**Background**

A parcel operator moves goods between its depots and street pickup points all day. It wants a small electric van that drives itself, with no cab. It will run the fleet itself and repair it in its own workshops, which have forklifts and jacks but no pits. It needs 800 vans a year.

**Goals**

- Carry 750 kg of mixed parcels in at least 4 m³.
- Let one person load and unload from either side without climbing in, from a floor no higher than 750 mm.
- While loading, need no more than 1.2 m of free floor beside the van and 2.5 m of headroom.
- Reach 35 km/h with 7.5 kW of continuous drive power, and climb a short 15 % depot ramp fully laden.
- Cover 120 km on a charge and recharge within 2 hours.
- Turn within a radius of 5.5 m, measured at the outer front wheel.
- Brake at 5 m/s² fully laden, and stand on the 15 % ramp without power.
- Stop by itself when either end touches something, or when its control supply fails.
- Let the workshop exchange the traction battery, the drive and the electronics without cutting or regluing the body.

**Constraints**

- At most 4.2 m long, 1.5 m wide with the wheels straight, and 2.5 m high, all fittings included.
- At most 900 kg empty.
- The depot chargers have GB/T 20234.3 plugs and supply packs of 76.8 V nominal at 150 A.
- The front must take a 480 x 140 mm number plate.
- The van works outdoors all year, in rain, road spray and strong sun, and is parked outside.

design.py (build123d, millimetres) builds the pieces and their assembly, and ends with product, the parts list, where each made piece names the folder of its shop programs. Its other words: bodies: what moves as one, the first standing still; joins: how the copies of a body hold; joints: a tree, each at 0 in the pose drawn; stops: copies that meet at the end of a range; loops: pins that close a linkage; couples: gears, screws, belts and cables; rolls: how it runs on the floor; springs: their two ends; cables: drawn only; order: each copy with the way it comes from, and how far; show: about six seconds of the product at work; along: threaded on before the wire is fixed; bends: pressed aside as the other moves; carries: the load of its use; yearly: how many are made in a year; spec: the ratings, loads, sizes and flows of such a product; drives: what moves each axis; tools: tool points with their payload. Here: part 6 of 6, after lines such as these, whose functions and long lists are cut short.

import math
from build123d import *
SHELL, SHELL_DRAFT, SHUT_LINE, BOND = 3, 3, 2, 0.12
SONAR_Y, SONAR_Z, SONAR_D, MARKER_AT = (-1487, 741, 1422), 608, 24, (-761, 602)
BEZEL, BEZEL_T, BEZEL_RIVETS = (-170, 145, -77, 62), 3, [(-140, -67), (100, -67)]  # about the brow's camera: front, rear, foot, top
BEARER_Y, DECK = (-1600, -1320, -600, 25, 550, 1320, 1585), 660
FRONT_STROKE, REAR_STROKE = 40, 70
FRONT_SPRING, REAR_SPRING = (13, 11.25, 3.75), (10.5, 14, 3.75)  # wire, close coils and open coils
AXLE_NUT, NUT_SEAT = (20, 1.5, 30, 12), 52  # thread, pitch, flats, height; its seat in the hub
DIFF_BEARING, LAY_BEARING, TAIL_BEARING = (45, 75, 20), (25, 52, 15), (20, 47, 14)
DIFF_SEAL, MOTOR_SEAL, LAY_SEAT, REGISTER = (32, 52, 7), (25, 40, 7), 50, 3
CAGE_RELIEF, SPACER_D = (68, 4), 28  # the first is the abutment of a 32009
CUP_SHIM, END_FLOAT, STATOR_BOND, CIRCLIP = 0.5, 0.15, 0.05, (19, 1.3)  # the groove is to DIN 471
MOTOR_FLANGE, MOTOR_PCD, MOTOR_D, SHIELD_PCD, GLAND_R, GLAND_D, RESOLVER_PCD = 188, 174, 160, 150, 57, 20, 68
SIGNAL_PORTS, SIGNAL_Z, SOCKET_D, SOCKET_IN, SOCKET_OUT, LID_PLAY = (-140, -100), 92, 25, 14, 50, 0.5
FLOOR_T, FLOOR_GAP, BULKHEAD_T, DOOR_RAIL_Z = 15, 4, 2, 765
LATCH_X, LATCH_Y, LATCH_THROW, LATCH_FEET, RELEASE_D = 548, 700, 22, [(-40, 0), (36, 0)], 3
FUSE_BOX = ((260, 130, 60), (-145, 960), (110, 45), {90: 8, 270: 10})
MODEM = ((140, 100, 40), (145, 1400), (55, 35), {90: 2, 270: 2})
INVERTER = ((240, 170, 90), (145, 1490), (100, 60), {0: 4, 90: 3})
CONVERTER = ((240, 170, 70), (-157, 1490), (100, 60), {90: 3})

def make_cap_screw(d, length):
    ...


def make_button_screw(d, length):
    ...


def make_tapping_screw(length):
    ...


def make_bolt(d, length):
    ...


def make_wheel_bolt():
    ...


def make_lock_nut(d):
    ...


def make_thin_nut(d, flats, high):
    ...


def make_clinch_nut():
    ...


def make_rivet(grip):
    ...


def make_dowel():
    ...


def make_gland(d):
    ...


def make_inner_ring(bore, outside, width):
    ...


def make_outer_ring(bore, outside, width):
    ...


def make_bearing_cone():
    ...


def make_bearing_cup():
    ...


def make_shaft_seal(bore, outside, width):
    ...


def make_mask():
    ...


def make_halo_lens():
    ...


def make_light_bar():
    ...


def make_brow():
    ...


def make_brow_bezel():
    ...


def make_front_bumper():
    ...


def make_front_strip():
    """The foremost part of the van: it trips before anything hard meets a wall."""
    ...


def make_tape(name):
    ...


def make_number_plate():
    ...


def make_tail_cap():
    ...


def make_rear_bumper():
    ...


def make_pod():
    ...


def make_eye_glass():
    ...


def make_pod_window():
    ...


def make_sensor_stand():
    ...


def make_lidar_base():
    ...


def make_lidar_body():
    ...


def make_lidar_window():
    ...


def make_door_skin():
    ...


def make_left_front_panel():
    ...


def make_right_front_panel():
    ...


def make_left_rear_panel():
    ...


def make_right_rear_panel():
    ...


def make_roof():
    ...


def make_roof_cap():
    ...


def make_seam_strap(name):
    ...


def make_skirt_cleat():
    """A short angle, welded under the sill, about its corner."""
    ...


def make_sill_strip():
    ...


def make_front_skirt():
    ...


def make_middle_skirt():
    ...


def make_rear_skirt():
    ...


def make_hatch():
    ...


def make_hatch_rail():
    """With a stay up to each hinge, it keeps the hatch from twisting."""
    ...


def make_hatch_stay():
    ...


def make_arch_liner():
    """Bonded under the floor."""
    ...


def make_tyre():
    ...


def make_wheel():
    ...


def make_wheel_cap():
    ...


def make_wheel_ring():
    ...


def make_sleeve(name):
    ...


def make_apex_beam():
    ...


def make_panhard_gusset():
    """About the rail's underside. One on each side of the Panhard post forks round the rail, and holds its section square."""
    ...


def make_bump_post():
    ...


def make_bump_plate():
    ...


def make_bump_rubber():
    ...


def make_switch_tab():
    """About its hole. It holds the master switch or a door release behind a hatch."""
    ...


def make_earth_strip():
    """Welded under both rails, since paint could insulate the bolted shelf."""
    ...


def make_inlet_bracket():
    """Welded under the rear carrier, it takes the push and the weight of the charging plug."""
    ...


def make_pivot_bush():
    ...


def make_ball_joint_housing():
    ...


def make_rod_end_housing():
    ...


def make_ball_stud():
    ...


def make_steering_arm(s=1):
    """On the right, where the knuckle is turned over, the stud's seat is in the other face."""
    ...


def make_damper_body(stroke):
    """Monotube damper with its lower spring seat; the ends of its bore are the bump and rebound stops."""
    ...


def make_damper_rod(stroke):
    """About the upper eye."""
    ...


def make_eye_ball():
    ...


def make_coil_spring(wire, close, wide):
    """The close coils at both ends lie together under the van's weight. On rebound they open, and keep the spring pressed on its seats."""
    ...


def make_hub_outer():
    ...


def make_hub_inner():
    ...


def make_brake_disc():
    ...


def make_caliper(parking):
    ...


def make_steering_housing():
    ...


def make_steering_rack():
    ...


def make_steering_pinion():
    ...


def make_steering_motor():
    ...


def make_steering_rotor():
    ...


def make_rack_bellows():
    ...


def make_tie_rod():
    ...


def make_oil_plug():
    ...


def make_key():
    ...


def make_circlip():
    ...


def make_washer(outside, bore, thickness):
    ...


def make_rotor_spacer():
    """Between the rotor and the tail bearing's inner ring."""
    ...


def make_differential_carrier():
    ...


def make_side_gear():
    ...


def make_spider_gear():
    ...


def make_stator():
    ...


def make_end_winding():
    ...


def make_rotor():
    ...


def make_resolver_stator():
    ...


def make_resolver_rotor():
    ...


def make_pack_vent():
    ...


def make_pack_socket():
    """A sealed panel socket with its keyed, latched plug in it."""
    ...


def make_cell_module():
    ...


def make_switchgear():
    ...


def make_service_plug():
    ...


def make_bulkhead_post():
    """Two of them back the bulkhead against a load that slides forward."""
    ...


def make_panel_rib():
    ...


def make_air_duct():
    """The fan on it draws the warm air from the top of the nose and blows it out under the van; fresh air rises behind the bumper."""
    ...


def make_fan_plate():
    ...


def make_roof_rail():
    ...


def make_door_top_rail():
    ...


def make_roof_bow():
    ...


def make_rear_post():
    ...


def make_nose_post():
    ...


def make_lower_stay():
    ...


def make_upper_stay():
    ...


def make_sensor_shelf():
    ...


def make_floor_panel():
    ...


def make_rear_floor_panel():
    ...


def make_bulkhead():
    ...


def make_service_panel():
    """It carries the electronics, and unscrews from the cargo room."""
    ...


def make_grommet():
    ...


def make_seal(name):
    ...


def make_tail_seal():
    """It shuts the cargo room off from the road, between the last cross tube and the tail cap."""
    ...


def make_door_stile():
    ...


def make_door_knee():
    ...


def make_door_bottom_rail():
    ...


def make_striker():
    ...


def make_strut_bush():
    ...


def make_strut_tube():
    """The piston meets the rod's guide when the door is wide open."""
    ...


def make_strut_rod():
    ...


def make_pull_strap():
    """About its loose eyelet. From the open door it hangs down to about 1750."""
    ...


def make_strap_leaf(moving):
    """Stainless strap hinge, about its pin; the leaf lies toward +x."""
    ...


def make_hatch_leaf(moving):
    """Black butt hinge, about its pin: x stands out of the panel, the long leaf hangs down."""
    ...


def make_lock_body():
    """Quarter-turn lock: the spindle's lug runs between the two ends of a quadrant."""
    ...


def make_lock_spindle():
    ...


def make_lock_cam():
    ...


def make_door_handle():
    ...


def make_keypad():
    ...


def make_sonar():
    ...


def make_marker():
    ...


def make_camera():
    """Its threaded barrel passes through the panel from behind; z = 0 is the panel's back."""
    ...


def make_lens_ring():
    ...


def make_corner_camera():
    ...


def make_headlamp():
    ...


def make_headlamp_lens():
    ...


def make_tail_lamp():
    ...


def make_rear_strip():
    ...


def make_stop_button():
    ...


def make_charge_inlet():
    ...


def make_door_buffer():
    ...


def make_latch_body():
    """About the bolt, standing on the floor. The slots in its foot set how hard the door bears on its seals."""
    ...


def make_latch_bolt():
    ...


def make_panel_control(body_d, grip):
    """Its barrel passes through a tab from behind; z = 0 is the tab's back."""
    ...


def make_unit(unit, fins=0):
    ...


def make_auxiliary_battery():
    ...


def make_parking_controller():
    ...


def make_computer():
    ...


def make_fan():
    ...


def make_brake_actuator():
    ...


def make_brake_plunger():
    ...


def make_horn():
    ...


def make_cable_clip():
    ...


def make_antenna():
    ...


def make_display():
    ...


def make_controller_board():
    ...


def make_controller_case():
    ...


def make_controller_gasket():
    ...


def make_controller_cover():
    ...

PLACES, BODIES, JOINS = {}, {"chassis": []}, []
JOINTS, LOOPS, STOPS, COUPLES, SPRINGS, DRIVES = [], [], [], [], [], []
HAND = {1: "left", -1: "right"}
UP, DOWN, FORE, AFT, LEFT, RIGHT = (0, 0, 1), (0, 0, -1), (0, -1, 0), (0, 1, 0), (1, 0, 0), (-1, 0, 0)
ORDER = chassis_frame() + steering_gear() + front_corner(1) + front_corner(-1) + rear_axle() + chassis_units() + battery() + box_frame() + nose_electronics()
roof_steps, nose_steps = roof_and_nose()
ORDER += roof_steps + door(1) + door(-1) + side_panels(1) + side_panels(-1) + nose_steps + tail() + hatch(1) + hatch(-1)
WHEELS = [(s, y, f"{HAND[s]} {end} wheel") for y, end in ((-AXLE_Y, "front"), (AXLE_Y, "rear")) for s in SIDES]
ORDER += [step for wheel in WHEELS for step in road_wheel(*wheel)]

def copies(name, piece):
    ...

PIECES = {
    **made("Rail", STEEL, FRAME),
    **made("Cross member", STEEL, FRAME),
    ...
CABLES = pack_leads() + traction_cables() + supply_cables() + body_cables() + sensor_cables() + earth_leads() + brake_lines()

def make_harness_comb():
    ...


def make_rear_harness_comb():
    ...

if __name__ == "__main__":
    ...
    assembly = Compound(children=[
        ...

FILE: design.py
        *copies("Roof rail", make_roof_rail()),  # Roof rail
        *copies("Roof bow", make_roof_bow()),  # Roof bow
        *copies("Rear post", make_rear_post()),  # Rear post
        *copies("Lower stay", make_lower_stay()),  # Lower stay
        *copies("Upper stay", make_upper_stay()),  # Upper stay
        *copies("Nose post", make_nose_post()),  # Nose post
        *copies("Sensor shelf", make_sensor_shelf()),  # Sensor shelf
        *copies("Box sleeve", make_sleeve("Box sleeve")),  # Box sleeve
        *copies("Shelf sleeve", make_sleeve("Shelf sleeve")),  # Shelf sleeve
        *copies("Stile sleeve", make_sleeve("Stile sleeve")),  # Stile sleeve
        *copies("Floor panel", make_floor_panel()),  # Floor panel
        *copies("Rear floor panel", make_rear_floor_panel()),  # Rear floor panel
        *copies("Bulkhead", make_bulkhead()),  # Bulkhead
        *copies("Service panel", make_service_panel()),  # Service panel
        *copies("Arch liner", make_arch_liner()),  # Arch liner
        *copies("Roof", make_roof()),  # Roof
        *copies("Roof cap", make_roof_cap()),  # Roof cap
        *copies("Left front panel", make_left_front_panel()),  # Left front panel
        *copies("Right front panel", make_right_front_panel()),  # Right front panel
        *copies("Left rear panel", make_left_rear_panel()),  # Left rear panel
        *copies("Right rear panel", make_right_rear_panel()),  # Right rear panel
        *copies("Sill strip", make_sill_strip()),  # Sill strip
        *copies("Front skirt", make_front_skirt()),  # Front skirt
        *copies("Middle skirt", make_middle_skirt()),  # Middle skirt
        *copies("Rear skirt", make_rear_skirt()),  # Rear skirt
        *copies("Hatch", make_hatch()),  # Hatch
        *copies("Lock cam", make_lock_cam()),  # Lock cam
        *copies("Door skin", make_door_skin()),  # Door skin
        *copies("Door top rail", make_door_top_rail()),  # Door top rail
        *copies("Door bottom rail", make_door_bottom_rail()),  # Door bottom rail
        *copies("Door stile", make_door_stile()),  # Door stile
        *copies("Door knee", make_door_knee()),  # Door knee
        *copies("Striker", make_striker()),  # Striker
        *copies("Strut bush", make_strut_bush()),  # Strut bush
        *copies("Post seal", make_seal("Post seal")),  # Post seal
        *copies("Knee seal", make_seal("Knee seal")),  # Knee seal
        *copies("Header seal", make_seal("Header seal")),  # Header seal
        *copies("Long seal", make_seal("Long seal")),  # Long seal
        *copies("Tail seal", make_tail_seal()),  # Tail seal
        *copies("Harness comb", make_harness_comb()),  # Harness comb
        *copies("Mask", make_mask()),  # Mask
        *copies("Brow", make_brow()),  # Brow
        *copies("Halo lens", make_halo_lens()),  # Halo lens
        *copies("Front bumper", make_front_bumper()),  # Front bumper
        *copies("Rear bumper", make_rear_bumper()),  # Rear bumper
        *copies("Tail cap", make_tail_cap()),  # Tail cap
        *copies("Number plate", make_number_plate()),  # Number plate
        *copies("Pod", make_pod()),  # Pod
        *copies("Pod window", make_pod_window()),  # Pod window
        *copies("Sensor stand", make_sensor_stand()),  # Sensor stand
        *copies("Wheel cap", make_wheel_cap()),  # Wheel cap
        *copies("Wheel ring", make_wheel_ring()),  # Wheel ring
        *copies("Controller board", make_controller_board()),  # Controller board
        *copies("Bump post", make_bump_post()),  # Bump post
        *copies("Bump plate", make_bump_plate()),  # Bump plate
        *copies("Switch tab", make_switch_tab()),  # Switch tab
        *copies("Inlet bracket", make_inlet_bracket()),  # Inlet bracket
        *copies("Right steering arm", make_steering_arm(-1)),  # Right steering arm
        *copies("Rotor spacer", make_rotor_spacer()),  # Rotor spacer
        *copies("Bulkhead post", make_bulkhead_post()),  # Bulkhead post
        *copies("Panel rib", make_panel_rib()),  # Panel rib
        *copies("Air duct", make_air_duct()),  # Air duct
        *copies("Fan plate", make_fan_plate()),  # Fan plate
        *copies("Front seam strap", make_seam_strap("Front seam strap")),  # Front seam strap
        *copies("Rear seam strap", make_seam_strap("Rear seam strap")),  # Rear seam strap
        *copies("Skirt cleat", make_skirt_cleat()),  # Skirt cleat
        *copies("Hatch rail", make_hatch_rail()),  # Hatch rail
        *copies("Hatch stay", make_hatch_stay()),  # Hatch stay
        *copies("Tail post seal", make_seal("Tail post seal")),  # Tail post seal
        *copies("Tail knee seal", make_seal("Tail knee seal")),  # Tail knee seal
        *copies("Tail header seal", make_seal("Tail header seal")),  # Tail header seal
        *copies("Rear harness comb", make_rear_harness_comb()),  # Rear harness comb
        *copies("Brow bezel", make_brow_bezel()),  # Brow bezel
        *copies("Apex beam", make_apex_beam()),  # Apex beam
        *copies("Panhard gusset", make_panhard_gusset()),  # Panhard gusset
        *copies("Earth strip", make_earth_strip()),  # Earth strip
        *copies("Tyre", make_tyre()),  # Tyre
        *copies("Wheel", make_wheel()),  # Wheel
        *copies("Hub outer ring", make_hub_outer()),  # Hub outer ring
        *copies("Hub spindle", make_hub_inner()),  # Hub spindle
        *copies("Brake disc", make_brake_disc()),  # Brake disc
        *copies("Front caliper", make_caliper(False)),  # Front caliper
        *copies("Rear caliper", make_caliper(True)),  # Rear caliper
        *copies("Pivot bush", make_pivot_bush()),  # Pivot bush
        *copies("Ball joint housing", make_ball_joint_housing()),  # Ball joint housing
        *copies("Ball joint stud", make_ball_stud()),  # Ball joint stud
        *copies("Rod end housing", make_rod_end_housing()),  # Rod end housing
        *copies("Rod end stud", make_ball_stud()),  # Rod end stud
        *copies("Front damper body", make_damper_body(FRONT_STROKE)),  # Front damper body
        *copies("Front damper rod", make_damper_rod(FRONT_STROKE)),  # Front damper rod
        *copies("Front spring", make_coil_spring(*FRONT_SPRING)),  # Front spring
        *copies("Front eye ball", make_eye_ball()),  # Front eye ball
        *copies("Rear damper body", make_damper_body(REAR_STROKE)),  # Rear damper body
        *copies("Rear damper rod", make_damper_rod(REAR_STROKE)),  # Rear damper rod
        *copies("Rear spring", make_coil_spring(*REAR_SPRING)),  # Rear spring
        *copies("Rear eye ball", make_eye_ball()),  # Rear eye ball
        *copies("Bump rubber", make_bump_rubber()),  # Bump rubber
        *copies("Steering housing", make_steering_housing()),  # Steering housing
        *copies("Steering rack", make_steering_rack()),  # Steering rack
        *copies("Steering pinion", make_steering_pinion()),  # Steering pinion
        *copies("Steering motor", make_steering_motor()),  # Steering motor
        *copies("Steering rotor", make_steering_rotor()),  # Steering rotor
        *copies("Rack bellows", make_rack_bellows()),  # Rack bellows
        *copies("Tie rod", make_tie_rod()),  # Tie rod
        *copies("Differential carrier", make_differential_carrier()),  # Differential carrier
        *copies("Side gear", make_side_gear()),  # Side gear
        *copies("Spider gear", make_spider_gear()),  # Spider gear
        *copies("Bearing 32009 inner ring", make_bearing_cone()),  # Bearing 32009 inner ring
        *copies("Bearing 32009 outer ring", make_bearing_cup()),  # Bearing 32009 outer ring
        *copies("Bearing 6205 inner ring", make_inner_ring(*LAY_BEARING)),  # Bearing 6205 inner ring
        *copies("Bearing 6205 outer ring", make_outer_ring(*LAY_BEARING)),  # Bearing 6205 outer ring
        *copies("Bearing NJ205 inner ring", make_inner_ring(*LAY_BEARING)),  # Bearing NJ205 inner ring
        *copies("Bearing NJ205 outer ring", make_outer_ring(*LAY_BEARING)),  # Bearing NJ205 outer ring
        *copies("Bearing 6204 inner ring", make_inner_ring(*TAIL_BEARING)),  # Bearing 6204 inner ring
        *copies("Bearing 6204 outer ring", make_outer_ring(*TAIL_BEARING)),  # Bearing 6204 outer ring
        *copies("Axle seal", make_shaft_seal(*DIFF_SEAL)),  # Axle seal
        *copies("Motor seal", make_shaft_seal(*MOTOR_SEAL)),  # Motor seal
        *copies("Oil plug", make_oil_plug()),  # Oil plug
        *copies("Stator", make_stator()),  # Stator
        *copies("End winding", make_end_winding()),  # End winding
        *copies("Rotor", make_rotor()),  # Rotor
        *copies("Resolver", make_resolver_stator()),  # Resolver
        *copies("Resolver rotor", make_resolver_rotor()),  # Resolver rotor
        *copies("Cell module", make_cell_module()),  # Cell module
        *copies("Switchgear", make_switchgear()),  # Switchgear
        *copies("Service plug", make_service_plug()),  # Service plug
        *copies("Service plug nut", make_thin_nut(40, 46, 6)),  # Service plug nut
        *copies("Power socket", make_pack_socket()),  # Power socket
        *copies("Converter socket", make_pack_socket()),  # Converter socket
        *copies("Signal socket", make_pack_socket()),  # Signal socket
        *copies("Socket nut", make_thin_nut(SOCKET_D, 30, 5)),  # Socket nut
        *copies("Inverter", make_unit(INVERTER, 12)),  # Inverter
        *copies("Converter", make_unit(CONVERTER, 12)),  # Converter
        *copies("Auxiliary battery", make_auxiliary_battery()),  # Auxiliary battery
        *copies("Master switch", make_panel_control(44, (18, 10))),  # Master switch
        *copies("Door release", make_panel_control(28, (18, 10))),  # Door release
        *copies("Control nut", make_thin_nut(22, 27, 5)),  # Control nut
        *copies("Brake actuator", make_brake_actuator()),  # Brake actuator
        *copies("Brake plunger", make_brake_plunger()),  # Brake plunger
        *copies("Parking brake controller", make_parking_controller()),  # Parking brake controller
        *copies("Horn", make_horn()),  # Horn
        *copies("Computer", make_computer()),  # Computer
        *copies("Fuse box", make_unit(FUSE_BOX)),  # Fuse box
        *copies("Fan", make_fan()),  # Fan
        *copies("Controller case", make_controller_case()),  # Controller case
        *copies("Controller gasket", make_controller_gasket()),  # Controller gasket
        *copies("Controller cover", make_controller_cover()),  # Controller cover
        *copies("Modem", make_unit(MODEM)),  # Modem
        *copies("Antenna", make_antenna()),  # Antenna
        *copies("Display", make_display()),  # Display
        *copies("Lidar base", make_lidar_base()),  # Lidar base
        *copies("Lidar body", make_lidar_body()),  # Lidar body
        *copies("Lidar window", make_lidar_window()),  # Lidar window
        *copies("Camera", make_camera()),  # Camera
        *copies("Lens ring", make_lens_ring()),  # Lens ring
        *copies("Eye glass", make_eye_glass()),  # Eye glass
        *copies("Corner camera", make_corner_camera()),  # Corner camera
        *copies("Sonar", make_sonar()),  # Sonar
        *copies("Sonar nut", make_thin_nut(SONAR_D, 30, 5)),  # Sonar nut
        *copies("Headlamp", make_headlamp()),  # Headlamp
        *copies("Headlamp lens", make_headlamp_lens()),  # Headlamp lens
        *copies("Light bar", make_light_bar()),  # Light bar
        *copies("Tail lamp", make_tail_lamp()),  # Tail lamp
        *copies("Side marker", make_marker()),  # Side marker
        *copies("Front contact strip", make_front_strip()),  # Front contact strip
        *copies("Rear contact strip", make_rear_strip()),  # Rear contact strip
        *copies("Stop button", make_stop_button()),  # Stop button
        *copies("Stop button nut", make_thin_nut(22, 27, 5)),  # Stop button nut
        *copies("Charge inlet", make_charge_inlet()),  # Charge inlet
        *copies("Keypad", make_keypad()),  # Keypad
        *copies("Door handle", make_door_handle()),  # Door handle
        *copies("Pull strap", make_pull_strap()),  # Pull strap
        *copies("Hinge roof leaf", make_strap_leaf(False)),  # Hinge roof leaf
        *copies("Hinge door leaf", make_strap_leaf(True)),  # Hinge door leaf
        *copies("Strut tube", make_strut_tube()),  # Strut tube
        *copies("Strut rod", make_strut_rod()),  # Strut rod
        *copies("Latch body", make_latch_body()),  # Latch body
        *copies("Door buffer", make_door_buffer()),  # Door buffer
        *copies("Latch bolt", make_latch_bolt()),  # Latch bolt
        *copies("Hatch fixed leaf", make_hatch_leaf(False)),  # Hatch fixed leaf
        *copies("Hatch moving leaf", make_hatch_leaf(True)),  # Hatch moving leaf
        *copies("Lock body", make_lock_body()),  # Lock body
        *copies("Lock spindle", make_lock_spindle()),  # Lock spindle
        *copies("Lock nut", make_thin_nut(20, 26, 5)),  # Lock nut
        *copies("Pack vent", make_pack_vent()),  # Pack vent
        *copies("Cable clip", make_cable_clip()),  # Cable clip
        *copies("Mask tape", make_tape("Mask tape")),  # Mask tape
        *copies("Tail tape", make_tape("Tail tape")),  # Tail tape
        *copies("Bumper tape", make_tape("Bumper tape")),  # Bumper tape
        *copies("Grommet", make_grommet()),  # Grommet
        *copies("Cable gland", make_gland(GLAND_D)),  # Cable gland
        *copies("Controller gland", make_gland(12)),  # Controller gland
        *copies("Gland nut", make_thin_nut(16, 20, 4)),  # Gland nut
        *copies("Pivot bolt", make_bolt(12, 210)),  # Pivot bolt
        *copies("Eye bolt", make_bolt(12, 70)),  # Eye bolt
        *copies("Wheel bolt", make_wheel_bolt()),  # Wheel bolt
        *copies("Carrier bolt", make_bolt(10, 100)),  # Carrier bolt
        *copies("Battery bolt", make_bolt(10, 60)),  # Battery bolt
        *copies("Steering gear bolt", make_bolt(10, 20)),  # Steering gear bolt
        *copies("Sill bolt", make_bolt(8, 100)),  # Sill bolt
        *copies("Anchor bolt", make_bolt(8, 70)),  # Anchor bolt
        *copies("Latch screw", make_bolt(6, 30)),  # Latch screw
        *copies("Earth bolt", make_bolt(6, 16)),  # Earth bolt
        *copies("Stile bolt", make_bolt(8, 90)),  # Stile bolt
        *copies("Stand bolt", make_cap_screw(6, 45)),  # Stand bolt
        *copies("Hub screw", make_cap_screw(10, 20)),  # Hub screw
        *copies("Ring gear screw", make_cap_screw(10, 22)),  # Ring gear screw
        *copies("Axle screw", make_cap_screw(10, 25)),  # Axle screw
        *copies("Ball joint screw", make_cap_screw(8, 20)),  # Ball joint screw
        *copies("Case screw", make_cap_screw(8, 25)),  # Case screw
        *copies("Motor screw", make_cap_screw(6, 22)),  # Motor screw
        *copies("Unit screw", make_cap_screw(6, 14)),  # Unit screw
        *copies("Shield screw", make_cap_screw(5, 20)),  # Shield screw
        *copies("Lidar screw", make_cap_screw(5, 16)),  # Lidar screw
        *copies("Lamp screw", make_cap_screw(5, 12)),  # Lamp screw
        *copies("Resolver screw", make_cap_screw(4, 12)),  # Resolver screw
        *copies("Fan screw", make_cap_screw(4, 45)),  # Fan screw
        *copies("Board screw", make_cap_screw(3, 8)),  # Board screw
        *copies("Hinge screw", make_button_screw(6, 16)),  # Hinge screw
        *copies("Module screw", make_button_screw(6, 14)),  # Module screw
        *copies("Cover screw", make_button_screw(5, 10)),  # Cover screw
        *copies("Tapping screw", make_tapping_screw(13)),  # Tapping screw
        *copies("Door rivet", make_rivet(3.5)),  # Door rivet
        *copies("Hatch rivet", make_rivet(4.5)),  # Hatch rivet
        *copies("Bezel rivet", make_rivet(SHELL + BEZEL_T)),  # Bezel rivet
        *copies("Nut M12", make_lock_nut(12)),  # Nut M12
        *copies("Nut M10", make_lock_nut(10)),  # Nut M10
        *copies("Nut M8", make_lock_nut(8)),  # Nut M8
        *copies("Nut M6", make_lock_nut(6)),  # Nut M6
        *copies("Nut M5", make_lock_nut(5)),  # Nut M5
        *copies("Jam nut", make_thin_nut(16, 24, 8)),  # Jam nut
        *copies("Axle nut", make_thin_nut(AXLE_NUT[0], *AXLE_NUT[2:])),  # Axle nut
        *copies("Clinch nut", make_clinch_nut()),  # Clinch nut
        *copies("Key", make_key()),  # Key
        *copies("Circlip", make_circlip()),  # Circlip
        *copies("Cup shim", make_washer(DIFF_BEARING[1] - 0.1, CAGE_RELIEF[0], CUP_SHIM)),  # Cup shim
        *copies("Floor washer", make_washer(18, 6.4, 1.6)),  # Floor washer
        *copies("Case dowel", make_dowel()),  # Case dowel
    ])

product = {
    "name": "GT Pro driverless parcel van",
    "yearly": 800,
    "pieces": PIECES,
    "bodies": BODIES,
    "joins": JOINS,
    "joints": JOINTS,
    "loops": LOOPS,
    "stops": STOPS,
    "couples": COUPLES,
    "springs": SPRINGS,
    "bends": [[f"Bump rubber-{k}", f"Axle tube-{k}"] for k in (1, 2)],
    "drives": DRIVES,
    "cables": CABLES,
    "order": ORDER,
    "rolls": {"along": FORE, "wheels": [[body, f"Tyre-{k + 1}"] for k, (_, _, body) in enumerate(WHEELS)], "driven_by": "left rear wheel"},
    "tools": [{"on": "Floor panel-1", "at": [0, 0, DECK + FLOOR_T], "payload_kg": 750}],
    "carries": [{"on": ["Floor panel-1", "Rear floor panel-1"], "newtons": 7400}],
    "show": [
        {"move": {"differential": 300}, "seconds": 1.5},
        {"move": {"steering": 50}, "seconds": 0.5},
        {"move": {"steering": -50}, "seconds": 0.7},
        {"move": {"steering": 0, "brake": 25}, "seconds": 0.5},
        {"move": {f"{side} {latch}": LATCH_THROW for side in HAND.values() for latch in ("latch", "rear latch")}, "seconds": 0.3},
        {"move": {"right door": 90, "left door": 90, "right strap": 90, "left strap": 90}, "seconds": 1.5},
        {"move": {"right door": 0, "left door": 0, "right strap": 0, "left strap": 0}, "seconds": 1},
    ],
    "spec": {"size": [3690, 1300, 2200], "grams": 750000, "volts": 76.8, "watts": 7500},
}
